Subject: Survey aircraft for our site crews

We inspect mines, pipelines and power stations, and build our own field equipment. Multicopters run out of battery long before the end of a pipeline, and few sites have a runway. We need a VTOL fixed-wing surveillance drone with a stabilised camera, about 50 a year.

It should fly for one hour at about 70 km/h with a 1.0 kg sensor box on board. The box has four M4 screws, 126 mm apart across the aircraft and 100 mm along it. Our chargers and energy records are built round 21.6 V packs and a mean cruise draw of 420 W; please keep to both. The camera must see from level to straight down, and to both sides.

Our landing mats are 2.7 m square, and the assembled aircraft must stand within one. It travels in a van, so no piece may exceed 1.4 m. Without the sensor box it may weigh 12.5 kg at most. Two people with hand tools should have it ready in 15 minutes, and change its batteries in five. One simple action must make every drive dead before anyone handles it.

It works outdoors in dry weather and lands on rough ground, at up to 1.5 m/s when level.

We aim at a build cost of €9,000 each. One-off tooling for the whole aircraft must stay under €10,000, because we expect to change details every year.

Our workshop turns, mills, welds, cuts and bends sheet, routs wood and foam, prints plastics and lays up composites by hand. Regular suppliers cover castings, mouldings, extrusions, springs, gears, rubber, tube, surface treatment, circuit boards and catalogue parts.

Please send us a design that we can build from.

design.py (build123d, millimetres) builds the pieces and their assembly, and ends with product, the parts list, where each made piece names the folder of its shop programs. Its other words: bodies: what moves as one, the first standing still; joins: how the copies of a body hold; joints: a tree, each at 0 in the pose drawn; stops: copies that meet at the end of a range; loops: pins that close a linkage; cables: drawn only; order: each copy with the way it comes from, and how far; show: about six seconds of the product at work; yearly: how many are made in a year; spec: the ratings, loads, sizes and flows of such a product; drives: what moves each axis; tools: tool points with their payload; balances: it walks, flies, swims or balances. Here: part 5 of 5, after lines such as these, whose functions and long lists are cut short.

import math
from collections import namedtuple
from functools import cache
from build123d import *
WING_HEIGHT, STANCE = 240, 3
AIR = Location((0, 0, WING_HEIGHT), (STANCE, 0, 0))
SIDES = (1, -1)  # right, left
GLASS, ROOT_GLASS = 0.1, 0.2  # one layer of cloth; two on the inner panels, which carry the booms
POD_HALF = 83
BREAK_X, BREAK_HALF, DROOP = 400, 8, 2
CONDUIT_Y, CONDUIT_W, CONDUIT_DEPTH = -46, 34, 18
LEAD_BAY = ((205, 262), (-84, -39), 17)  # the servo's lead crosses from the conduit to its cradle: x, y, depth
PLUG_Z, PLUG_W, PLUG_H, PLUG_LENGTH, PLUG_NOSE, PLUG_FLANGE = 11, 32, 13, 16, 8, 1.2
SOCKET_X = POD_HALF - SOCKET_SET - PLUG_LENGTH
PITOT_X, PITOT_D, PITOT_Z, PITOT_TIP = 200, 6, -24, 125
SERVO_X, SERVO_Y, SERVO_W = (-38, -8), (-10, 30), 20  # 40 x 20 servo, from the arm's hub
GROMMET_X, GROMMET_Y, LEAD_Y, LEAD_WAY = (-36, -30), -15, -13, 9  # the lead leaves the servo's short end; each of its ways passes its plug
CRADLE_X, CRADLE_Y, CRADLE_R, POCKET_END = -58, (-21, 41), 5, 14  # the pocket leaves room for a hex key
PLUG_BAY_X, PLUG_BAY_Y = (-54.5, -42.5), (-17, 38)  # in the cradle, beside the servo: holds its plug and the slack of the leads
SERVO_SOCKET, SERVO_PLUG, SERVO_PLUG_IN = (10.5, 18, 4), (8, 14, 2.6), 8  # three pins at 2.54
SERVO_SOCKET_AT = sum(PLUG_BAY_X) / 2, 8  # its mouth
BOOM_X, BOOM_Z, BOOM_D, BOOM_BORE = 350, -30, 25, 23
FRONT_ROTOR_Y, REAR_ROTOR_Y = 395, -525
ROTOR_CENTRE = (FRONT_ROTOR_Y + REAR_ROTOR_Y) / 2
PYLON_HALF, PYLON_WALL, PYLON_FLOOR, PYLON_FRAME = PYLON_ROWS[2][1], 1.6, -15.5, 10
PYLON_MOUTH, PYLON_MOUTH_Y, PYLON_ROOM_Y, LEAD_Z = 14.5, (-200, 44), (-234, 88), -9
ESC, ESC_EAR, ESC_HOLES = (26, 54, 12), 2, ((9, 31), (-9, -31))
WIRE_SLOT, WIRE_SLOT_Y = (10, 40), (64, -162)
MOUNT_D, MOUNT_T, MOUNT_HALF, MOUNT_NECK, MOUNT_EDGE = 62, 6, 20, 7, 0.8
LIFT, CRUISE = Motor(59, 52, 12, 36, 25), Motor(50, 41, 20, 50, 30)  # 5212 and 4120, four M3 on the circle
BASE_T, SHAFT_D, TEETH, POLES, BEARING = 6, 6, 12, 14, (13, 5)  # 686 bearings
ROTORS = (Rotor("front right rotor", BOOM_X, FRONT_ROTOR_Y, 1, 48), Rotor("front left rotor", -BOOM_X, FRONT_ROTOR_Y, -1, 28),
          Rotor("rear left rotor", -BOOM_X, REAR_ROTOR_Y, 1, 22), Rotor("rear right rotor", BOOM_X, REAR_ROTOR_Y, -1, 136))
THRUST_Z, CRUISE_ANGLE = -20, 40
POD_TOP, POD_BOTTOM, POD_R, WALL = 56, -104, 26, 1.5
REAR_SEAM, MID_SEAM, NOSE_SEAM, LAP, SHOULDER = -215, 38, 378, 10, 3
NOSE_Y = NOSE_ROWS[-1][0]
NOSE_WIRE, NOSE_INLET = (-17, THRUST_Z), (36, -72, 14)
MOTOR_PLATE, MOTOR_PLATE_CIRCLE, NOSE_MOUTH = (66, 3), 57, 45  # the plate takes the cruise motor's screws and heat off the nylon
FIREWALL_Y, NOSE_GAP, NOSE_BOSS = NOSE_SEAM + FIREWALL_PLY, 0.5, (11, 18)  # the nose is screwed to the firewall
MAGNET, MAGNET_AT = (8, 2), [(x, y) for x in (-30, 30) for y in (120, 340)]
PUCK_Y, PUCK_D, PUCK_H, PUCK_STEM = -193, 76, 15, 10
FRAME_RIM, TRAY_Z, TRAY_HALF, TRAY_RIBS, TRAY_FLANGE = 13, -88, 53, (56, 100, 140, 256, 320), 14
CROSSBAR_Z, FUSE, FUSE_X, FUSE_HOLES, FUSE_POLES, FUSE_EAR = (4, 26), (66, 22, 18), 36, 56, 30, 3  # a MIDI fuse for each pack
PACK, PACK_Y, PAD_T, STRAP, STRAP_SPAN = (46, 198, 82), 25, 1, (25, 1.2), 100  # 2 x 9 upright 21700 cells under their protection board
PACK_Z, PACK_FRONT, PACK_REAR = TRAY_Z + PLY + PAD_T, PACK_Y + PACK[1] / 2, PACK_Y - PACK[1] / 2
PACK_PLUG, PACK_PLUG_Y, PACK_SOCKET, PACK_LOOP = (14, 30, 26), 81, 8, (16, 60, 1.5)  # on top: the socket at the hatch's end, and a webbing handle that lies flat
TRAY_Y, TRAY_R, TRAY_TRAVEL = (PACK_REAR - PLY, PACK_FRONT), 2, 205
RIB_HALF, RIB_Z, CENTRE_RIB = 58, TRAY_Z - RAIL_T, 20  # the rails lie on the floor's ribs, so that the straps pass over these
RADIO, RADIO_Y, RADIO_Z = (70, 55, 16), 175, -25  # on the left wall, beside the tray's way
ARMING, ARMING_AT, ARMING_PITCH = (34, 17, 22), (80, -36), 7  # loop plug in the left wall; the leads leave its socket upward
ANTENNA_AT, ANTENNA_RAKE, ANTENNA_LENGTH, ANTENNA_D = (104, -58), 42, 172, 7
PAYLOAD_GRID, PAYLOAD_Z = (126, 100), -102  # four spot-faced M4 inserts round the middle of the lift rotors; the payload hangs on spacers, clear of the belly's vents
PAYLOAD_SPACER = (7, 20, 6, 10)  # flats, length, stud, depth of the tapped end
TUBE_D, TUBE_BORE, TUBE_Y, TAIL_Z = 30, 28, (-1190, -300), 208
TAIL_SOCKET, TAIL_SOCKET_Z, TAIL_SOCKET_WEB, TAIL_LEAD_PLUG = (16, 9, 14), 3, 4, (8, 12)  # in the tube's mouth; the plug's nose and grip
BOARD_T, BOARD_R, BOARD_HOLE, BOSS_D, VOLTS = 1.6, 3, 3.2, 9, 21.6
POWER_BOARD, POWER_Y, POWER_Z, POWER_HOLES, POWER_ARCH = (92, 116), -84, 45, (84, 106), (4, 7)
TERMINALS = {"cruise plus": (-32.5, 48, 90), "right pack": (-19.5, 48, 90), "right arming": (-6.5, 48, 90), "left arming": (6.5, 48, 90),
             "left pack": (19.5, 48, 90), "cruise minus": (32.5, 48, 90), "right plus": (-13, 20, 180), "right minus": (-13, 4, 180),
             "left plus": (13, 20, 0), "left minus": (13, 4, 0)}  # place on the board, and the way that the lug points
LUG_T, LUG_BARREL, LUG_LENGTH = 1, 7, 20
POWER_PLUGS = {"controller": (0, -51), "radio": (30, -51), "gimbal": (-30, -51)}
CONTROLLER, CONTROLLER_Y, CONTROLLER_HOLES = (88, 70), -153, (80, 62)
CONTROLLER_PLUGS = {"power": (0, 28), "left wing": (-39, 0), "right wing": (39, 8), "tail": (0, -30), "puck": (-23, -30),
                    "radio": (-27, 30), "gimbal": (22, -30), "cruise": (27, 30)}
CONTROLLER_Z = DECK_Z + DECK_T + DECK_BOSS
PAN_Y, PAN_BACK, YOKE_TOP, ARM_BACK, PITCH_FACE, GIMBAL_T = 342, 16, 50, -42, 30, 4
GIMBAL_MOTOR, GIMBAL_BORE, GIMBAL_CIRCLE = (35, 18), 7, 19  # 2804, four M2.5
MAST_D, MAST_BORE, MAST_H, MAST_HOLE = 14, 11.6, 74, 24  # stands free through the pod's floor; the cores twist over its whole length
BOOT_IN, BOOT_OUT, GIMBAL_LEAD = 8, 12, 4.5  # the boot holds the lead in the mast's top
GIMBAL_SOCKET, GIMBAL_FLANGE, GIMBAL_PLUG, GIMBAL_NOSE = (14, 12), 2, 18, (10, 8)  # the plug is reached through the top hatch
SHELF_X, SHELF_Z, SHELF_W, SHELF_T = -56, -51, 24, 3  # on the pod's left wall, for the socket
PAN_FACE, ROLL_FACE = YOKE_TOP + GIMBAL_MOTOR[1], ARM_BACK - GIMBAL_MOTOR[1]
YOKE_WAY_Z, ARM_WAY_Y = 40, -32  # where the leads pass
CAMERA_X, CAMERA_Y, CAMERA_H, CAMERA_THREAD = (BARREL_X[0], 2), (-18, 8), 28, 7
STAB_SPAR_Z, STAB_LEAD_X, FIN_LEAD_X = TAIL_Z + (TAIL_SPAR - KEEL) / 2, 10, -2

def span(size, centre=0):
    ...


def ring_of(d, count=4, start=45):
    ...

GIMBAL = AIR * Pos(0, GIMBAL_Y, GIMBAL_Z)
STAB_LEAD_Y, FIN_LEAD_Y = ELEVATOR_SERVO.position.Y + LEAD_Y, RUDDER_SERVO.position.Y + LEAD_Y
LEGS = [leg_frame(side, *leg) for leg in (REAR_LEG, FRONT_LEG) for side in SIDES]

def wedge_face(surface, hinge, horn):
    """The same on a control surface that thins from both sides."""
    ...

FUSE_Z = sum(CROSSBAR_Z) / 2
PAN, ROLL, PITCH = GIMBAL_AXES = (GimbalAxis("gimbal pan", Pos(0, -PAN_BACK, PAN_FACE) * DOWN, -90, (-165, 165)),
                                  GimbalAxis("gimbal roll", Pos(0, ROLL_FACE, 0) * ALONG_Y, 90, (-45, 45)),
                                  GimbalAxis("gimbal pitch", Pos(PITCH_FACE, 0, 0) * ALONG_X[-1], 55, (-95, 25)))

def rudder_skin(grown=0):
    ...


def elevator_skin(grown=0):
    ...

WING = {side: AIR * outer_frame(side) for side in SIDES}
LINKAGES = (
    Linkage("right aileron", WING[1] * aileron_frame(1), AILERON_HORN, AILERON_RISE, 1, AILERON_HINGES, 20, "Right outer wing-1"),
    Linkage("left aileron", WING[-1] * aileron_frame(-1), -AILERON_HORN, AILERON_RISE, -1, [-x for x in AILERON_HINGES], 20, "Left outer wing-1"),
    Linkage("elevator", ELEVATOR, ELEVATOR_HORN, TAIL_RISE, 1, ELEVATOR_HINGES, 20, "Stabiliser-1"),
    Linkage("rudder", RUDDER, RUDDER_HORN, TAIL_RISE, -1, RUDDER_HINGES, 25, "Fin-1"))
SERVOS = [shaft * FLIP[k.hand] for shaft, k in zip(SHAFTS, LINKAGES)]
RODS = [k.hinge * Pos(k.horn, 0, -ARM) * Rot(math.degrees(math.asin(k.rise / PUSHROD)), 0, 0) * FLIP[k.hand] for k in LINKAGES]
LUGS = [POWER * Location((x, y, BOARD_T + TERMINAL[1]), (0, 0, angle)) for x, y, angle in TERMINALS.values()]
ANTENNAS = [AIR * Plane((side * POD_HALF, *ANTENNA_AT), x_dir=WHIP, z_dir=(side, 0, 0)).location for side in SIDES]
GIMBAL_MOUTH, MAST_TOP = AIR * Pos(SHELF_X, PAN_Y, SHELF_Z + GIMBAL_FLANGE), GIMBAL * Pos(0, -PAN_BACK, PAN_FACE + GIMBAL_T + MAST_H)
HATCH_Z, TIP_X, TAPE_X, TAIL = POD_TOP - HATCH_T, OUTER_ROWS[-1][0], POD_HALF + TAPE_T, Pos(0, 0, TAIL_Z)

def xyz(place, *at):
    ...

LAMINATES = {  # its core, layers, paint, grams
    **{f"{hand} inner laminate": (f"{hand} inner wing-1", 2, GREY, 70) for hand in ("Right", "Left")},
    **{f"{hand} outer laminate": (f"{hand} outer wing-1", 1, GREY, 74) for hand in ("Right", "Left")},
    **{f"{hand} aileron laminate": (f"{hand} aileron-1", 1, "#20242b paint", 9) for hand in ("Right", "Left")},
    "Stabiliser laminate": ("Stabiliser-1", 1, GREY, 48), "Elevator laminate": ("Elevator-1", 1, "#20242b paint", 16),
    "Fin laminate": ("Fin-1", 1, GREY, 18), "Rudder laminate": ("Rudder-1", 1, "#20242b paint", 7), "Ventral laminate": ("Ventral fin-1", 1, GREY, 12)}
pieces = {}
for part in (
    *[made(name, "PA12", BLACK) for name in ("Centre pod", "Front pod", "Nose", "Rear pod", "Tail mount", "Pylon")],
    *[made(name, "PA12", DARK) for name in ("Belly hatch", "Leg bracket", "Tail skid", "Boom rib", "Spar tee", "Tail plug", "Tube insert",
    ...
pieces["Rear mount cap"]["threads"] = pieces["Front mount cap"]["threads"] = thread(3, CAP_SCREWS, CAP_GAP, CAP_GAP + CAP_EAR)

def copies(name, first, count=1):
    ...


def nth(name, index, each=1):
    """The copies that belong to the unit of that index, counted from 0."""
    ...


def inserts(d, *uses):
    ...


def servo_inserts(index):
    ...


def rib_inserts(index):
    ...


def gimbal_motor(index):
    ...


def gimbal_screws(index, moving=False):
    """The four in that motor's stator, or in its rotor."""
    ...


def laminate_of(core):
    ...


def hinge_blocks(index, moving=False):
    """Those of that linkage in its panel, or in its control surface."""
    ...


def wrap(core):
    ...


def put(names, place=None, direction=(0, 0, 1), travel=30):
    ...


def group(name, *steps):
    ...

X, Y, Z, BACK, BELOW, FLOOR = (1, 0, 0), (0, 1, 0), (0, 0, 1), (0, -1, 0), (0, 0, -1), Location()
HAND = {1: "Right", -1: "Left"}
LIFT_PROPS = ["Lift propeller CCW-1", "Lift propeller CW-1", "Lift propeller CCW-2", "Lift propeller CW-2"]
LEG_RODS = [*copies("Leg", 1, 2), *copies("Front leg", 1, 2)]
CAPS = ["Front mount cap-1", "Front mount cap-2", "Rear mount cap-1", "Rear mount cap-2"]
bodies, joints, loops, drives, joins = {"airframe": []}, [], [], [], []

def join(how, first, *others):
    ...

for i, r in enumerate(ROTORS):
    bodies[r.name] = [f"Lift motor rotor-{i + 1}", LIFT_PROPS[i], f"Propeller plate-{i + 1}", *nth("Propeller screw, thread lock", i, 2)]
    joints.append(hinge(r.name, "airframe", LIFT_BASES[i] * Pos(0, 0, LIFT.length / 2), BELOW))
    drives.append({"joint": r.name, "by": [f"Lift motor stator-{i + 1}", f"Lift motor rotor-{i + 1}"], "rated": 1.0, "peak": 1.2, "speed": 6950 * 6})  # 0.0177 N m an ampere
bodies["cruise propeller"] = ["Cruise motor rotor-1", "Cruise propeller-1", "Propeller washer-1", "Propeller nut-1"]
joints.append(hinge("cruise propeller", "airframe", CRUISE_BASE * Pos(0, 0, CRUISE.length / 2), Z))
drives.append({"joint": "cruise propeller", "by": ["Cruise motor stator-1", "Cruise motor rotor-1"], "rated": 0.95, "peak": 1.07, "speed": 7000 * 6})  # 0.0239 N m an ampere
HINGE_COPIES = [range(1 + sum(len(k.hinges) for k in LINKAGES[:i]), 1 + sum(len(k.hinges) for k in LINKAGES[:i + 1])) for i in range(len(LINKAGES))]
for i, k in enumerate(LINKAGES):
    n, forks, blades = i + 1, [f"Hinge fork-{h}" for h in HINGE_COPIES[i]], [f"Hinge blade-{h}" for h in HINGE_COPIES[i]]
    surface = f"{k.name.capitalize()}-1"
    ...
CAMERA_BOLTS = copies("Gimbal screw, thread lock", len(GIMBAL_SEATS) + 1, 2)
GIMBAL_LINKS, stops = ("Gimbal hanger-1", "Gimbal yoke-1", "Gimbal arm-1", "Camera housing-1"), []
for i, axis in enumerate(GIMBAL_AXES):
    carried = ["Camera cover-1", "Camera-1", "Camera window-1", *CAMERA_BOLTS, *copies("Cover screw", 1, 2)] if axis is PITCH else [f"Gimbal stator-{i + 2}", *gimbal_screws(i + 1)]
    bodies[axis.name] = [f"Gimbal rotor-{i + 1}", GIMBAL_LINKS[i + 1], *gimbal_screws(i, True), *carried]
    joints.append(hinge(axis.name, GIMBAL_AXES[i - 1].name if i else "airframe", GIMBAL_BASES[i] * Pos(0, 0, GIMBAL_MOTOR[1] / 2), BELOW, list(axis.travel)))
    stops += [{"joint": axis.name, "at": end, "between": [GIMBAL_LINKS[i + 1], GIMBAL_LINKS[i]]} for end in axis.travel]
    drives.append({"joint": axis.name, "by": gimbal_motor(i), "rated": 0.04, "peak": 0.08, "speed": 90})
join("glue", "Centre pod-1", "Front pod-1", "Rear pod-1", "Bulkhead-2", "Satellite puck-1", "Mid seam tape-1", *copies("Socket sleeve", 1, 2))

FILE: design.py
POD_MAGNETS, HATCH_MAGNETS = (nth("Hatch magnet", k, len(MAGNET_AT)) for k in (0, 1))
join("glue", "Front pod-1", "Bulkhead-1", "Firewall-1", "Nose seam tape-1", "Arming socket-1", "Gimbal socket-1", *POD_MAGNETS, *copies("Bracket nut", 1, 4))
join("glue", "Hatch-1", *HATCH_MAGNETS)
join("glue", "Battery tray-1", "Grip pad-1", "Pack stop-1")
join("glue", "Front pod-1", "Radio-1")
join("glue", "Leg bracket-1", *LEG_RODS)
join("glue", "Gimbal hanger-1", "Harness boot-1")
join("glue", "Camera housing-1", "Camera window-1")
for name, (core, *_) in LAMINATES.items():
    join("glue", core, f"{name}-1")
join("glue", "Tail mount-1", "Tail tube-1", "Keel-1", "Fin laminate-1", "Ventral laminate-1", "Stabiliser laminate-1")
join("glue", "Tail tube-1", "Tube insert-1", "Tail plug-1")
join("glue", "Tube insert-1", "Tail socket-1", *copies("Tail lock nut", 1, 2))
join("glue", "Fin spar-1", "Tail tube-1", "Tail plug-1", "Tail mount-1", "Fin-1", "Ventral fin-1", "Tail skid-1")
join("glue", "Ventral fin-1", "Tail skid-1")
join("glue", "Keel-1", "Tail plug-1", "Spar tee-1", "Stabiliser-1")
join("glue", "Stabiliser spar-1", "Spar tee-1", "Stabiliser-1")
join("glue", "Spar tee-1", "Stabiliser laminate-1")
join("glue", "Left outer laminate-1", "Pitot probe-1")
for plug, socket in (("Arming plug-1", "Arming socket-1"), ("Gimbal plug-1", "Gimbal socket-1"), ("Tail lead plug-1", "Tail socket-1")):
    join("press", socket, plug)  # pushed in by hand and held by its sprung contacts
join("press", "Wing joiner-1", *copies("Joiner plug", 1, 2))
join("press", "Motor plate-1", "Lead bush-1")
join("press", "Power board-1", *copies("Terminal", 1, len(TERMINALS)))
# The inserts are knurled and melted in
join("press", "Centre pod-1", *inserts(3, "belly", "power"), *inserts(4, "payload"), *inserts(5, "wings"))
join("press", "Belly hatch-1", *inserts(3, "deck"))
join("press", "Front pod-1", *inserts(3, "gimbal"), *inserts(4, "tray"))
join("press", "Nose-1", *inserts(3, "motor"), *inserts(4, "nose"))
for pair in zip(POD_MAGNETS, HATCH_MAGNETS):
    join("magnet", *pair)
for n in range(1, 5):
    join("press", LEG_RODS[n - 1], f"Foot-{n}")
    join("press", f"Boom rib-{n}", *rib_inserts(n - 1))
    join("press", f"Motor mount-{n}", f"Mount pin-{n}")
    join("glue", f"Boom clamp-{n}", f"Clamp liner-{n}")
for n, side in enumerate(SIDES, 1):
    inner, outer, rib = (f"{HAND[side]} {part}-1" for part in ("inner wing", "outer wing", "break rib"))
    spars = f"Inner spar-{n}", f"Rear spar-{n}"
    join("glue", inner, *spars, f"Root rib-{n}", f"Load sheet-{n}", rib)
    join("glue", laminate_of(inner), f"Root rib-{n}", f"Load sheet-{n}", f"Root tape-{n}")
    for boom_rib_copy in nth("Boom rib", n - 1, 2):
        join("glue", boom_rib_copy, *spars, f"Load sheet-{n}", inner)
    join("glue", outer, f"Outer spar-{n}", f"Wing skin-{n}", f"Tip rib-{n}", rib)
    join("glue", laminate_of(outer), f"Wing skin-{n}")
    join("glue", f"Droop joiner-{n}", f"Inner spar-{n}", f"Outer spar-{n}")
    join("glue", f"Root rib-{n}", f"Wing plug-{n}", *spars)
    join("glue", f"Rear spar-{n}", rib)
    join("glue", f"Socket sleeve-{n}", f"Wing socket-{n}")
    join("press", f"Droop joiner-{n}", f"Droop pin-{n}")
    join("press", f"Battery-{n}", f"Battery plug-{n}")  # pushed in by hand and held by its sprung contacts
    join("tie", f"Battery strap-{n}", "Battery tray-1", "Battery-1", "Battery-2")  # closed by hook and loop


# ---------------------------------------------------------------- order of assembly
def glassing(i, moving=False):
    """The hinge blocks go into a panel or its control surface, and the glass over them."""
    k = LINKAGES[i]
    face = wedge_face((elevator_skin, rudder_skin)[i - 2](), k.hinge, k.horn).location if moving and i > 1 else k.hinge
    return [put(hinge_blocks(i, moving), face, BELOW, 25), wrap(f"{k.name.capitalize()}-1" if moving else k.fixed)]


def linkage_steps(i):
    """Servo, control surface and pushrod go onto the panel that is being built."""
    k, n, surface = LINKAGES[i], i + 1, f"{LINKAGES[i].name.capitalize()}-1"
    return [
        group(f"{k.name} drive", put(f"Servo cradle-{n}"), put(servo_inserts(i), SERVOS[i], X, 15),
              put([f"Servo-{n}", f"Servo arm-{n}"], k.hinge, BELOW, 40), put(nth("Servo screw, nylon patch", i, 4), SERVOS[i], X, 25)),
        put(f"@{k.name} drive", k.hinge, BELOW, 40),
        group(f"{k.name} lid", put(f"Plug lid-{n}"), put(f"Servo socket-{n}", k.hinge, Z, 10), put(f"Servo plug-{n}", k.hinge, BACK, 15)),
        put(f"@{k.name} lid", k.hinge, BELOW, 20), put(nth("Lid screw", i, 2), k.hinge, BELOW, 15),
        group(f"{k.name} surface", put(surface), *glassing(i, True),
              group(f"{k.name} horn", put(f"Horn-{n}"), put(f"Horn plate-{n}", k.hinge, Z, 15)), put(f"@{k.name} horn", k.hinge, BELOW, 20),
              *[put([f"Hinge fork-{h}", f"Hinge blade-{h}"], k.hinge, Y) for h in HINGE_COPIES[i]]),
        put(f"@{k.name} surface", k.hinge, BACK, 100),
        group(f"{k.name} link", put(f"Pushrod-{n}"), put(nth("Rod keeper", 2 * i + 1, 2), RODS[i], (-1, 0, 0), 12)),
        put(f"@{k.name} link", RODS[i], X, 15), put(nth("Rod keeper", 2 * i, 2), RODS[i], (-1, 0, 0), 6)]


def lift_steps(i):
    n = i + 1
    motor = [f"Lift motor {part}-{n}" for part in ("stator", "winding", "rotor")] + nth("Lift motor bearing", i, 2)
    return [group(f"{ROTORS[i].name} unit", put(f"Motor mount-{n}"), put(f"Mount pin-{n}", AIR, BELOW, 10), put(motor, AIR, BELOW), put(nth("Motor screw, thread lock", i, 4), AIR, Z)),
            put(f"@{ROTORS[i].name} unit", AIR, BELOW), put(CAPS[i], AIR, Z), put(nth("Cap screw, thread lock", i, 4), AIR, BELOW)]


def wing_steps(i, side):
    n, hand, out, inward = i + 1, HAND[side], (side, 0, 0), (-side, 0, 0)
    name, inner, outer = hand.lower(), f"{hand} inner wing-1", f"{hand} outer wing-1"
    ribs = [step for r in (2 * i, 2 * i + 1) for step in (group(f"boom rib {r + 1}", put(f"Boom rib-{r + 1}"), put(rib_inserts(r), AIR, BELOW, 15)), put(f"@boom rib {r + 1}", AIR, out, 80))]
    return [group(
        f"{name} wing", put(inner), group(f"{name} spars", put(f"Inner spar-{n}"), *ribs, put(f"Rear spar-{n}", AIR, inward, 320)), put(f"@{name} spars", AIR, BELOW, 40),
        put(f"Load sheet-{n}", AIR, BELOW), put(f"Root rib-{n}", AIR, inward, 25), put(f"Wing plug-{n}", AIR, inward, 40), wrap(inner), put(f"Root tape-{n}", AIR, Z),
        put(f"{hand} break rib-1", AIR, out), group(f"{name} droop joiner", put(f"Droop joiner-{n}"), put(f"Droop pin-{n}", AIR, Y)), put(f"@{name} droop joiner", AIR, out, 90),
        group(f"{name} outer panel", put(outer), put(f"Outer spar-{n}", WING[side], BELOW, 40), put(f"Wing skin-{n}", WING[side], BELOW), *glassing(i), put(f"Tip rib-{n}", WING[side], out, 10),
              *linkage_steps(i), *[put("Pitot probe-1", WING[side], BELOW)] * (side < 0)),
        put(f"@{name} outer panel", WING[side], out, 140),
        group(f"{name} pylon", put(f"Pylon-{n}"), put(nth("Speed controller", i, 2), AIR, out), put(nth("Controller screw", i, 4), AIR, out)), put(f"@{name} pylon", AIR, BELOW),
        group(f"{name} boom", put(f"Lift boom-{n}"), *[step for j, r in enumerate(ROTORS) if r.x * side > 0 for step in lift_steps(j)]), put(f"@{name} boom", AIR, BELOW, 60),
        *[step for c in (2 * i + 1, 2 * i + 2) for step in (group(f"clamp {c}", put(f"Boom clamp-{c}"), put(f"Clamp liner-{c}", AIR, Z)), put(f"@clamp {c}", AIR, BELOW))],
        put(nth("Clamp washer", i, 4), AIR, BELOW), put(nth("Clamp bolt, nylon patch", i, 4), AIR, BELOW, 60)),
        put(f"@{name} wing", AIR, out, 280), put(f"Wing washer-{n}", AIR, out, 15), put(f"Wing bolt, nylon patch-{n}", AIR, out, 25)]


LEFT = (-1, 0, 0)
HATCH_WAY, RADIO_WAY, TRAY_WAY, LOCK_WAY, PLUG_WAY = ([xyz(Rot(STANCE, 0, 0), *move) for move in moves] for moves in (
    ((0, 0, 20), (25, -25, 0), (0, 0, 120)), ((50, 0, 0), (0, 0, 130)), ((0, TRAY_TRAVEL, 0), (0, 0, 160)),
    ((0, 0, 20), (0, 20, 0), (0, 0, 140)), ((0, 0, PACK_SOCKET + 2), (0, 50, 0), (0, 0, 60))))
UNDER_POWER = POWER_Z - POD_BOTTOM + 20
order = [
    put("Centre pod-1"), put(inserts(3, "belly", "power") + inserts(4, "payload"), AIR, BELOW, UNDER_POWER), put("Bulkhead-2", AIR, BACK),
    *[step for n, side in enumerate(SIDES, 1) for step in (group(f"socket {n}", put(f"Wing socket-{n}"), put(f"Socket sleeve-{n}", AIR, (side, 0, 0), 20)),
                                                           put(f"@socket {n}", AIR, (side, 0, 0)), put(f"Insert M5-{n}", AIR, (side, 0, 0)))],
    group("battery bay", put("Front pod-1"), put(inserts(3, "gimbal"), AIR, BELOW, 15), put(POD_MAGNETS, AIR, Z, 15), put(["Gimbal socket-1", *copies("Bracket nut", 1, 4)], AIR, Z),
          put(inserts(4, "tray"), AIR, Z, 160),
          group("firewall", put("Firewall-1"), put("Speed controller-5", AIR, Y), put(nth("Controller screw", 4, 2), AIR, Y)), put("@firewall", AIR, Y),
          group("nose", put("Nose-1"), put(inserts(4, "nose"), AIR, BACK, 20), put(inserts(3, "motor"), AIR, Y, 15),
                group("cruise motor", put("Motor plate-1"), put("Lead bush-1", AIR, BACK, 10),
                      put(["Cruise motor stator-1", "Cruise motor winding-1", "Cruise motor rotor-1", *copies("Cruise motor bearing", 1, 2)], AIR, Y),
                      put(copies("Nose screw, thread lock", 1, 4), AIR, BACK)),
                put("@cruise motor", AIR, Y), put(copies("Nose screw, thread lock", 5, 4), AIR, Y, 60)),
          put("@nose", AIR, Y, 40), put(copies("Firewall washer", 1, 4), AIR, BACK, 370), put(copies("Firewall screw, thread lock", 1, 4), AIR, BACK, 370),
          put("Arming socket-1", AIR, LEFT, 40), {"put": ["Radio-1"], "path": RADIO_WAY},
          *[step for n, place in enumerate(ANTENNAS, 1) for step in (put(f"Antenna-{n}", place, Z, 20), put(f"Antenna nut-{n}", place, BELOW, 15))],
          group("fuse frame", put("Bulkhead-1"), put(copies("Main fuse", 1, 2), AIR, Y), put(copies("Fuse screw", 1, 4), AIR, Y),
                put(copies("Fuse washer", 1, 4), AIR, BACK), put(copies("Fuse nut", 1, 4), AIR, BACK)),
          put("@fuse frame", AIR, BACK, 40)),
    put("@battery bay", AIR, Y), put("Rear pod-1", AIR, BACK),
    put(["Mid seam tape-1", "Nose seam tape-1"], AIR, Z, 150), put("Satellite puck-1", AIR, Z),
    group("power", put("Power board-1"), put(copies("Terminal", 1, len(TERMINALS)), AIR, BELOW, 15)),
    *[put(names, AIR, BELOW, UNDER_POWER) for names in ("@power", copies("Board screw, nylon patch", 1, 2), "Terminal guard-1", copies("Guard screw, nylon patch", 1, 2))],
    *[put(copies(name, 1, len(TERMINALS)), AIR, BELOW, UNDER_POWER) for name in ("Ring lug", "Terminal washer", "Terminal screw, nylon patch")],
    group("landing gear", put("Leg bracket-1"), *[step for n, place in enumerate(LEGS, 1) for step in (put(LEG_RODS[n - 1], place, Z, 60), put(f"Foot-{n}", place, Z, 25))]),
    put("@landing gear", AIR, BELOW), put(copies("Bracket washer", 1, 4), AIR, BELOW), put(copies("Bracket screw", 1, 4), AIR, BELOW),
    group("gimbal head", put("Gimbal hanger-1"), put(gimbal_motor(0), AIR, BELOW), put(gimbal_screws(0), AIR, Z), put("Harness boot-1", AIR, Z, 15),
          group("yoke", put("Gimbal yoke-1"), put(gimbal_motor(1), AIR, Y, 70), put(gimbal_screws(1), AIR, BACK)), put("@yoke", AIR, BELOW), put(gimbal_screws(0, True), AIR, BELOW, 70)),
    put(copies("Gimbal damper", 1, 4), AIR, BELOW, 15), put("@gimbal head", AIR, BELOW, 110), put(copies("Hanger screw, nylon patch", 1, 4), AIR, BELOW), {"put": ["Gimbal plug-1"], "path": HATCH_WAY},
    put("Gimbal arm-1", AIR, Y, 60), put(gimbal_screws(1, True), AIR, Y),
    group("camera", put("Camera housing-1"), put("Camera window-1", AIR, Y), put(gimbal_motor(2), AIR, X), put(gimbal_screws(2, True), AIR, LEFT, 70),
          group("camera cover", put("Camera cover-1"), put("Camera-1", AIR, X), put(CAMERA_BOLTS, AIR, LEFT)), put("@camera cover", AIR, LEFT, 60), put(copies("Cover screw", 1, 2), AIR, LEFT)),
    put("@camera", AIR, LEFT, 100), put(gimbal_screws(2), AIR, X),
    group("tail", put("Tail mount-1"),
          group("tail tube", put("Tail tube-1"), group("tube insert", put("Tube insert-1"), put(copies("Tail lock nut", 1, 2), FLOOR, Z), put("Tail socket-1", FLOOR, Y)),
                put("@tube insert", FLOOR, Y, 110), put("Tail plug-1", FLOOR, BACK, 90)),
          put("@tail tube", FLOOR, Y, 290), put("Fin spar-1", FLOOR, Z, 280),
          group("stabiliser", put("Stabiliser-1"), group("tail frame", put("Spar tee-1"), put("Stabiliser spar-1", FLOOR, X, 330), put("Keel-1", FLOOR, Y)), put("@tail frame", FLOOR, BELOW),
                *glassing(2), *linkage_steps(2)),
          put("@stabiliser", FLOOR, BACK, 180),
          group("fin", put("Fin-1"), *glassing(3), *linkage_steps(3)), put("@fin", FLOOR, Z, 270),
          group("ventral fin", put("Ventral fin-1"), wrap("Ventral fin-1")), put("@ventral fin", FLOOR, BELOW, 200), put("Tail skid-1", FLOOR, BELOW, 20), put("Tail lead plug-1", FLOOR, Y, 20)),
    put("@tail", FLOOR, BACK, 120), put(copies("Tail lock washer", 1, 2), FLOOR, BELOW, 60), put(copies("Tail lock screw", 1, 2), FLOOR, BELOW, 80),
    group("joiner", put("Wing joiner-1"), *[put(f"Joiner plug-{n}", AIR, (side, 0, 0), 15) for n, side in enumerate(SIDES, 1)]),
    put("@joiner", AIR, X, 430), *wing_steps(0, 1), *wing_steps(1, -1),
    group("avionics", put("Belly hatch-1"), put(inserts(3, "deck"), AIR, Z, 15), put(copies("Damper", 1, 4), AIR, Z),
          put("Avionics deck-1", AIR, Z), put(copies("Board screw, nylon patch", 3, 4), AIR, Z), put("Flight controller-1", AIR, Z), put(copies("Deck screw", 1, 4), AIR, Z)),
    put("@avionics", AIR, BELOW, 50), put(copies("Belly washer", 1, 4), AIR, BELOW), put(copies("Belly screw, nylon patch", 1, 4), AIR, BELOW),
    put(copies("Payload spacer, thread lock", 1, 4), AIR, BELOW),

    group("packs", put("Battery tray-1"), put("Pack stop-1", AIR, Z), put("Grip pad-1", AIR, Z), put("Battery-1", AIR, Z), put("Battery-2", AIR, Z),
          {"put": copies("Battery strap", 1, 2), "in_place": "threaded"}),
    {"put": ["@packs"], "path": TRAY_WAY}, {"put": ["Tray lock-1"], "path": LOCK_WAY},
    *[put(copies(name, 1, 2), AIR, Z, 160) for name in ("Tray washer", "Tray screw, nylon patch")],
    {"put": copies("Battery plug", 1, 2), "path": PLUG_WAY},
    group("hatch", put("Hatch-1"), put(HATCH_MAGNETS, AIR, BELOW, 15)), put("@hatch", AIR, Z),
    put(LIFT_PROPS, AIR, BELOW), put(copies("Propeller plate", 1, 4), AIR, BELOW), put(copies("Propeller screw, thread lock", 1, 8), AIR, BELOW),
    *[put(name, AIR, Y, 40) for name in ("Cruise propeller-1", "Propeller washer-1", "Propeller nut-1")],
    put("Arming plug-1", AIR, LEFT, 15),
]


# ---------------------------------------------------------------- cables
def lead(d, colour, corners, carried=()):
    """A lead through corners, each rounded to four diameters where there is room. carried: the bodies of the last corners."""
    owners, runs = ["airframe"] * (len(corners) - len(carried)) + list(carried), [b - a for a, b in zip(corners, corners[1:])]
    turns = [0, *[math.tan(math.radians(a.get_angle(b)) / 2) for a, b in zip(runs, runs[1:])], 0]
    stops = [(owners[0], corners[0], runs[0])]
    for k in range(1, len(runs)):
        radius = min(4 * d, *[0.97 * runs[j].length / (turns[j] + turns[j + 1]) for j in (k - 1, k)])
        reach = max(radius * turns[k], min(d, 0.2 * runs[k - 1].length, 0.2 * runs[k].length))
        stops += [(owners[k], corners[k] - runs[k - 1].normalized() * reach, runs[k - 1]), (owners[k], corners[k] + runs[k].normalized() * reach, runs[k])]
    stops.append((owners[-1], corners[-1], runs[-1]))
    return {"d": d, "finish": f"{colour} rubber", "through": [[body, [round(v, 2) for v in at], [round(v, 4) for v in run.normalized()]] for body, at, run in stops]}


def ribbon(d, colours, corners, carried=()):
    """Cores that lie side by side."""
    step = Vector(1, 1, 1) * 0.72 * d
    return [lead(d, colour, [at + step * (k - (len(colours) - 1) / 2) for at in corners], carried) for k, colour in enumerate(colours)]


def path(*corners, place=AIR):
    return [(place * Pos(*corner)).position for corner in corners]


def from_power(name, z):
    """Down from a plug of the power board."""
    x, y = POWER_PLUGS[name]
    return (-x, y + POWER_Y, POWER_Z - BOARD_T), (-x, y + POWER_Y, z)


def from_lug(name, run):
    """Straight out of a ring lug's barrel."""
    lug_place = AIR.inverse() * LUGS[list(TERMINALS).index(name)]
    return [tuple((lug_place * Pos(x, 0, LUG_BARREL / 2 - 0.2)).position) for x in (LUG_LENGTH, LUG_LENGTH + run)]


def from_controller(name, z):
    x, y = CONTROLLER_PLUGS[name]
    return (x, y + CONTROLLER_Y, CONTROLLER_Z + BOARD_T), (x, y + CONTROLLER_Y, z)


def servo_leads(index, corners):
    """From the corners into the cradle and round a slack loop to the socket; then the servo's own lead, from its plug."""
    hand, (x, mouth), turn = LINKAGES[index].hand, SERVO_SOCKET_AT, PLUG_BAY_Y[1] - 3
    z = -hand * (SERVO_W - SERVO_SOCKET[2]) / 2
    loop = path((x - 3, LEAD_Y, 0), (x - 3, 0, 5 * hand), (x, turn, 5 * hand), (x, turn, z), (x, mouth + SERVO_SOCKET[1], z), place=SERVOS[index])
    own = path((x, mouth + SERVO_PLUG_IN - SERVO_PLUG[1], z), (x, LEAD_Y + 5, z), (x + 4, LEAD_Y, 0), (GROMMET_X[0], LEAD_Y, 0), place=SERVOS[index])
    return ribbon(1.3, SERVO_CORES, corners + loop) + ribbon(1.3, SERVO_CORES, own)


# Rails:
#   21.6 V, 100 A in hover with the payload; 317 A with all five motors at their limit, though the flight controller reads the shunts and holds the sum to 280 A, and to 150 A after 15 seconds above that, cutting the cruise motor first.
#       Each pack has its own 10 AWG lead, 125 A fuse and loop of the arming plug; the two meet only behind these, on the power board, ahead of its shunts.
#       The arming plug is the stop: pulled, it parts the packs and leaves the board and every rail dead. The remote's motor stop acts through the flight controller.
#   6 V, twice 5 A: two converters on the power board. One feeds right aileron and elevator, the other left aileron and rudder; each servo has its own 3 A fuse on the flight controller.
#   5 V, 2 A: converter on the power board, for the flight controller, which makes its own 3.3 V; puck and pitot probe are each fused from it.
# Loads:
#   lift motors: speed controllers 1 to 4 on the pylons, each set to 68 A at most; 10 AWG to the wing's socket, then a 12 AWG pair for each; three 14 AWG phases from each through the booms.
#       They are wound for full thrust on 17.6 V, which the packs still give under that load after an hour's flight.
#   cruise motor: speed controller 5 on the firewall, set to 45 A and to brake when stopped, on 12 AWG. All five take their signal from the flight controller, and sense the rotor from the windings.
#   servos, with their potentiometers, 2.5 A each at stall: three-core leads through the wings and the tail tube, each to a socket beside its servo. No servo has a brake.
#   radio and gimbal: fused 21.6 V plugs of the power board, and a data lead each from the flight controller.
#   gimbal motors with their encoders and drivers, and the camera with the gimbal's controller: each has two supply cores and a twisted pair for the CAN bus, spliced under the harness boot to the four cores of the plug's lead.
#   puck: seven-core lead, with its safety button; pitot probe: four-core lead, with a CAN bus and a ground of its own. Coax: from the camera to the radio, and from the radio to the antennas.
# The motors part at in-line plugs in pylons and nose; these aren't drawn
SERVO_CORES = ("brown", "red", "orange")
AWG10, AWG12, AWG14, GIMBAL_CORE = 5, 4.2, 3.3, 1
PHASES = ((-AWG14, "red"), (0, "black"), (AWG14, "blue"))
PLUG_X, ESC_BACK = POD_HALF + PLUG_LENGTH, BOOM_X + PYLON_HALF
FUSE_Y, PACK_LEAD_Y, PACK_TOP = MID_SEAM + FUSE[2], PACK_Y + PACK_PLUG_Y + PACK_PLUG[1] / 2, PACK_Z + PACK[2]
ARMING_X, ARMING_TOP = ARMING[2] - POD_HALF - 7, ARMING_AT[1] + ARMING[1] / 2
RADIO_X, (RADIO_REAR, RADIO_FRONT), RADIO_FOOT = WALL - POD_HALF + 8, span(RADIO[1], RADIO_Y), RADIO_Z - RADIO[0] / 2
LUG_Z, ROOF_Z, BOW_X, BOW_Y = from_lug("right pack", 0)[0][2], 44, 56, PACK_LEAD_Y + 20  # the packs' leads lie in bows, which let their plugs out of the tray's way
cables = []
for side in SIDES:
    name, s = HAND[side].lower(), side
    x, (fuse_out, fuse_in), y = s * PACK[0] / 2, (s * pole for pole in span(FUSE_POLES, FUSE_X)), ARMING_AT[0] - ARMING_PITCH * (side < 0)
    low, high = PACK_TOP + 13, PACK_TOP + 21
    cables.append(lead(AWG10, "red", path((x, PACK_LEAD_Y, low), (x, BOW_Y, low), (s * BOW_X, BOW_Y, low), (fuse_in, 90, low), (fuse_in, FUSE_Y + 8, FUSE_Z), (fuse_in, FUSE_Y, FUSE_Z))))
    cables.append(lead(AWG10, "red", path((fuse_out, FUSE_Y, FUSE_Z), (fuse_out, y, FUSE_Z), (ARMING_X, y, FUSE_Z + 11), (ARMING_X, y, ARMING_TOP))))
    start, y = from_lug(f"{name} arming", 64), y + 2 * ARMING_PITCH
    cables.append(lead(AWG10, "red", path(*start, (start[1][0], y, ROOF_Z), (ARMING_X, y, ROOF_Z), (ARMING_X, y, ARMING_TOP))))
    cables.append(lead(AWG10, "black", path(*from_lug(f"{name} pack", 70), (s * BOW_X, 105, LUG_Z - 4), (s * BOW_X, BOW_Y, high), (x, BOW_Y, high), (x, PACK_LEAD_Y, high))))
    for pole, colour, y in (("plus", "red", CONDUIT_Y + 8), ("minus", "black", CONDUIT_Y - 8)):
        start = from_lug(f"{name} {pole}", 16)
        cables.append(lead(AWG10, colour, path(*start, (start[1][0], y, PLUG_Z), (s * SOCKET_X, y, PLUG_Z))))
    cables.append(lead(4, "grey", path(*from_controller(f"{name} wing", -52), (s * 58, -100, -62), (s * 52, CONDUIT_Y, -45), (s * 52, CONDUIT_Y, PLUG_Z), (s * SOCKET_X, CONDUIT_Y, PLUG_Z))))
    for ahead, slot, rotor_y in zip(SIDES, WIRE_SLOT_Y, (FRONT_ROTOR_Y, REAR_ROTOR_Y)):
        for across, up, d, colour in ((8.5, 0, AWG12, "red"), (12.8, 0, AWG12, "black"), (10.7, 3.7, 2, "white")):
            y = CONDUIT_Y + ahead * across
            cables.append(lead(d, colour, path((s * PLUG_X, y, PLUG_Z + up), (s * (BOOM_X - 7), y, PLUG_Z + up), (s * (BOOM_X + 6), y, LEAD_Z + up), (s * ESC_BACK, y + 5 * ahead, LEAD_Z + up))))
        for shift, colour in PHASES:
            x, y, low = s * (BOOM_X + shift), CONDUIT_Y + ahead * (51.5 + shift), BOOM_Z - MOUNT_T - 2.3
            cables.append(lead(AWG14, colour, path((s * ESC_BACK, y, LEAD_Z), (x, y, LEAD_Z), (x, slot - 14 * ahead, LEAD_Z), (x, slot + 14 * ahead, BOOM_Z - 2),
                                               (x, rotor_y - 120 * ahead, low), (x, rotor_y - ahead * (LIFT.bell / 2 - 0.6), low))))
    cables += servo_leads(side < 0, path((s * PLUG_X, CONDUIT_Y, PLUG_Z - 2), (s * BREAK_X, CONDUIT_Y, PLUG_Z - 2)) + path((s * (LEAD_BAY[0][0] + 12), CONDUIT_Y, PLUG_Z - 2), place=WING[side])
                          + path((CRADLE_X - 15, LEAD_Y, 0), place=SERVOS[side < 0]))
    under_rails = (RADIO_X + 4, RADIO_Y, RADIO_FOOT), (RADIO_X + 4, RADIO_Y, RIB_Z - 6), (62, RADIO_Y, RIB_Z - 6), (62, RADIO_Y, ANTENNA_AT[1])
    start = under_rails if side > 0 else ((RADIO_X, RADIO_REAR, RADIO_FOOT + 6), (RADIO_X, RADIO_REAR - 10, RADIO_FOOT + 6), (-62, ANTENNA_AT[0] + 18, ANTENNA_AT[1]))
    cables.append(lead(2.5, "black", path(*start, (s * 62, *ANTENNA_AT), (s * (POD_HALF - 9), *ANTENNA_AT))))
cables.append(lead(2.5, "grey", path((-PLUG_X, CONDUIT_Y, PLUG_Z + 2), (-BREAK_X, CONDUIT_Y, PLUG_Z + 2))
                   + path((-PITOT_X, CONDUIT_Y, PLUG_Z + 2), (-PITOT_X, CONDUIT_Y, -GLASS), place=WING[-1])))
ESC_TOP, RUN_X = FIREWALL_Y + 8, 58
for start, d, colour, z in (((*from_lug("cruise plus", 50), (64, 76, LUG_Z), (64, 110, THRUST_Z + 5)), AWG12, "red", 5),
                            ((*from_lug("cruise minus", 22), (-10, 6, ROOF_Z), (50, 6, ROOF_Z), (50, 36, LUG_Z), (72, 60, LUG_Z), (72, 95, THRUST_Z - 5)), AWG12, "black", -5),
                            ((*from_controller("cruise", -68), (RUN_X, -90, -68), (RUN_X, 20, -68), (RUN_X, 110, THRUST_Z)), 2, "white", 0)):
    cables.append(lead(d, colour, path(*start, (RUN_X, 160, THRUST_Z + z), (RUN_X, ESC_TOP, THRUST_Z + z), (ESC[1] / 2, ESC_TOP, THRUST_Z + z))))
for (shift, colour), (u, v) in zip(PHASES, ring_of(3.6, 3, -90)):
    z, x = THRUST_Z + shift, NOSE_WIRE[0] + u
    cables.append(lead(3, colour, path((-ESC[1] / 2, ESC_TOP, z), (-48, ESC_TOP, z), (-48, 450, z), (x, 510, THRUST_Z + v), (x, NOSE_Y + MOTOR_PLATE[1] + BASE_T, THRUST_Z + v))))
cables.append(lead(4.5, "grey", path(*from_power("controller", 10), (0, -175, 0), (0, -175, -40), *from_controller("power", -50)[::-1])))
cables.append(lead(3, "grey", path(*from_controller("puck", 0), (0, PUCK_Y, 25), (0, PUCK_Y, POD_TOP - 5))))
to_radio = lambda z: ((-59, -90, z), (-59, 105, z), (RADIO_X, RADIO_REAR - 15, z), (RADIO_X, RADIO_REAR, z))
cables.append(lead(3, "red", path(*from_power("radio", -12), *to_radio(-12))))
cables.append(lead(3, "grey", path(*from_controller("radio", -20), *to_radio(-20))))
# The tail's lead lies in a loop that lets the tube come out of the pod, with its plug
cables.append(lead(4, "grey", path(*from_controller("tail", -55), (-50, -240, -55), (-50, -240, 25), (50, -240, 25), (50, -240, -20))
                   + path((0, TUBE_Y[1] + 48, TAIL_SOCKET_Z), (0, TUBE_Y[1] + TAIL_LEAD_PLUG[1], TAIL_SOCKET_Z), place=TAIL)))
for index, x, beyond in ((2, 3, ((3, FIN_LEAD_Y + 100, 5), (STAB_LEAD_X, FIN_LEAD_Y + 15, 0), (STAB_LEAD_X, STAB_LEAD_Y + 60, 0), (STAB_LEAD_X, STAB_LEAD_Y, -5.5))),
                         (3, -3, ((FIN_LEAD_X, FIN_LEAD_Y, 5), (FIN_LEAD_X, FIN_LEAD_Y, 40), (-5.5, FIN_LEAD_Y, 65)))):
    cables += servo_leads(index, path((x, TUBE_Y[1] - TAIL_SOCKET[2], 5), *beyond, place=TAIL))
socket_end, over_tray = SHELF_Z + GIMBAL_FLANGE - GIMBAL_SOCKET[1], TRAY_Z + 14
for start, d, colour, x, (u, v) in (((*from_power("gimbal", -32), (-40, -90, -36), (-58, -80, -36)), 3, "red", -57, (3, 0)),
                                    ((*from_controller("gimbal", -58), (14, -104, -60), (-61, -104, -72)), 3, "grey", -61, (-1, 2)),
                                    (((RADIO_X, RADIO_FRONT, RADIO_FOOT + 6), (RADIO_X, RADIO_FRONT + 10, RADIO_FOOT + 6)), 1.2, "black", -65, (-4, -2))):
    cables.append(lead(d, colour, path(*start, (x, start[-1][1] + 90, over_tray), (x, PAN_Y - 30, over_tray), (SHELF_X + u, PAN_Y + v, over_tray), (SHELF_X + u, PAN_Y + v, socket_end))))
# A slack bow from the plug to the mast leaves the dampers free
cables.append(lead(GIMBAL_LEAD, "grey", path((0, 0, GIMBAL_PLUG), (0, 0, GIMBAL_PLUG + 40), place=GIMBAL_MOUTH) + path((0, 0, BOOT_OUT + 37), (0, 0, -BOOT_IN), place=MAST_TOP)))
# The gimbal's leads pass through the motors' hollow shafts, where they twist, and loop outside yoke and arm
boot_z, loop_y, loop_x, beside = PAN_FACE + GIMBAL_T + MAST_H - BOOT_IN, ROLL_FACE - GIMBAL_T - 10, PITCH_FACE + GIMBAL_T + 10, GIMBAL_BORE / 2 + 1.5
bundle = [(1.2, -0.5, "black", "camera")]  # each core's place in the bores, its colour and its goal; the first is the coax
for step, colour in ((-1.1, "red"), (0, "grey"), (1.1, "black")):
    cables.append(lead(GIMBAL_CORE, colour, path((step, 2.7 - PAN_BACK, boot_z), (step, beside - PAN_BACK, boot_z - 20), (step, beside - PAN_BACK, PAN_FACE), place=GIMBAL)))
    bundle += [(step, 1.7, colour, "roll"), (-1.1, step - 0.5, colour, "pitch"), (0, step - 0.5, colour, "camera")]
for u, v, colour, goal in bundle:
    z = YOKE_WAY_Z + 1.5 - v
    to_roll = [(u, v - PAN_BACK, z), (u, loop_y + v, z), (u, loop_y + v, beside if goal == "roll" else v)]
    y = -beside if goal == "pitch" else u
    to_pitch = [] if goal == "roll" else [(u, ARM_WAY_Y - u, v), (loop_x + u, ARM_WAY_Y - u, v), (loop_x + u, y, v)]
    end, owner = {"roll": ((u, ROLL_FACE, beside), PAN), "pitch": ((PITCH_FACE, y, v), ROLL), "camera": ((CAMERA_X[1], y, v), PITCH)}[goal]
    cables.append(lead(GIMBAL_CORE, colour, path((u, v - PAN_BACK, boot_z), *to_roll, *to_pitch, end, place=GIMBAL), [PAN.name] * len(to_roll) + [ROLL.name] * len(to_pitch) + [owner.name]))


def spin(lift, cruise=0):
    return {**{r.name: r.hand * lift for r in ROTORS}, "cruise propeller": cruise}


def steer(roll, pitch, yaw):
    return {"right aileron servo": roll, "left aileron servo": -roll, "elevator servo": pitch, "rudder servo": yaw}


product = {
    "name": "VTOL fixed-wing surveillance drone",
    "yearly": 50,
    "pieces": pieces,
    "bodies": bodies,
    "joins": joins,
    "joints": joints,
    "stops": stops,
    "loops": loops,
    "drives": drives,
    "cables": cables,
    "order": order,
    "balances": True,
    "tools": [{"on": "Centre pod-1", "at": xyz(AIR, 0, ROTOR_CENTRE, PAYLOAD_Z - PAYLOAD_SPACER[1]), "payload_kg": 1.0}],
    "show": [
        {"move": steer(20, 20, 25), "seconds": 0.6},
        {"move": steer(-20, -20, -25), "seconds": 0.8},
        {"move": {**steer(0, 0, 0), **spin(1080)}, "seconds": 1.4, "steady": True},
        {"move": {**spin(2160, 1080), "gimbal pan": -60, "gimbal pitch": -90}, "seconds": 1.4, "steady": True},
        {"move": {**spin(2160, 2160), **steer(12, -8, 10), "gimbal pan": 120, "gimbal roll": 35, "gimbal pitch": -45}, "seconds": 1, "steady": True},
        {"move": {**spin(2160, 3240), **steer(0, 0, 0), "gimbal pan": 0, "gimbal roll": 0, "gimbal pitch": 0}, "seconds": 1, "steady": True},
    ],
    # It has no seals but the servos' O-rings, and flies in dry weather.
    "spec": {"grams": 10600, "volts": VOLTS, "watts": 420, "run_hours": 1, "use": "outdoor"},
}
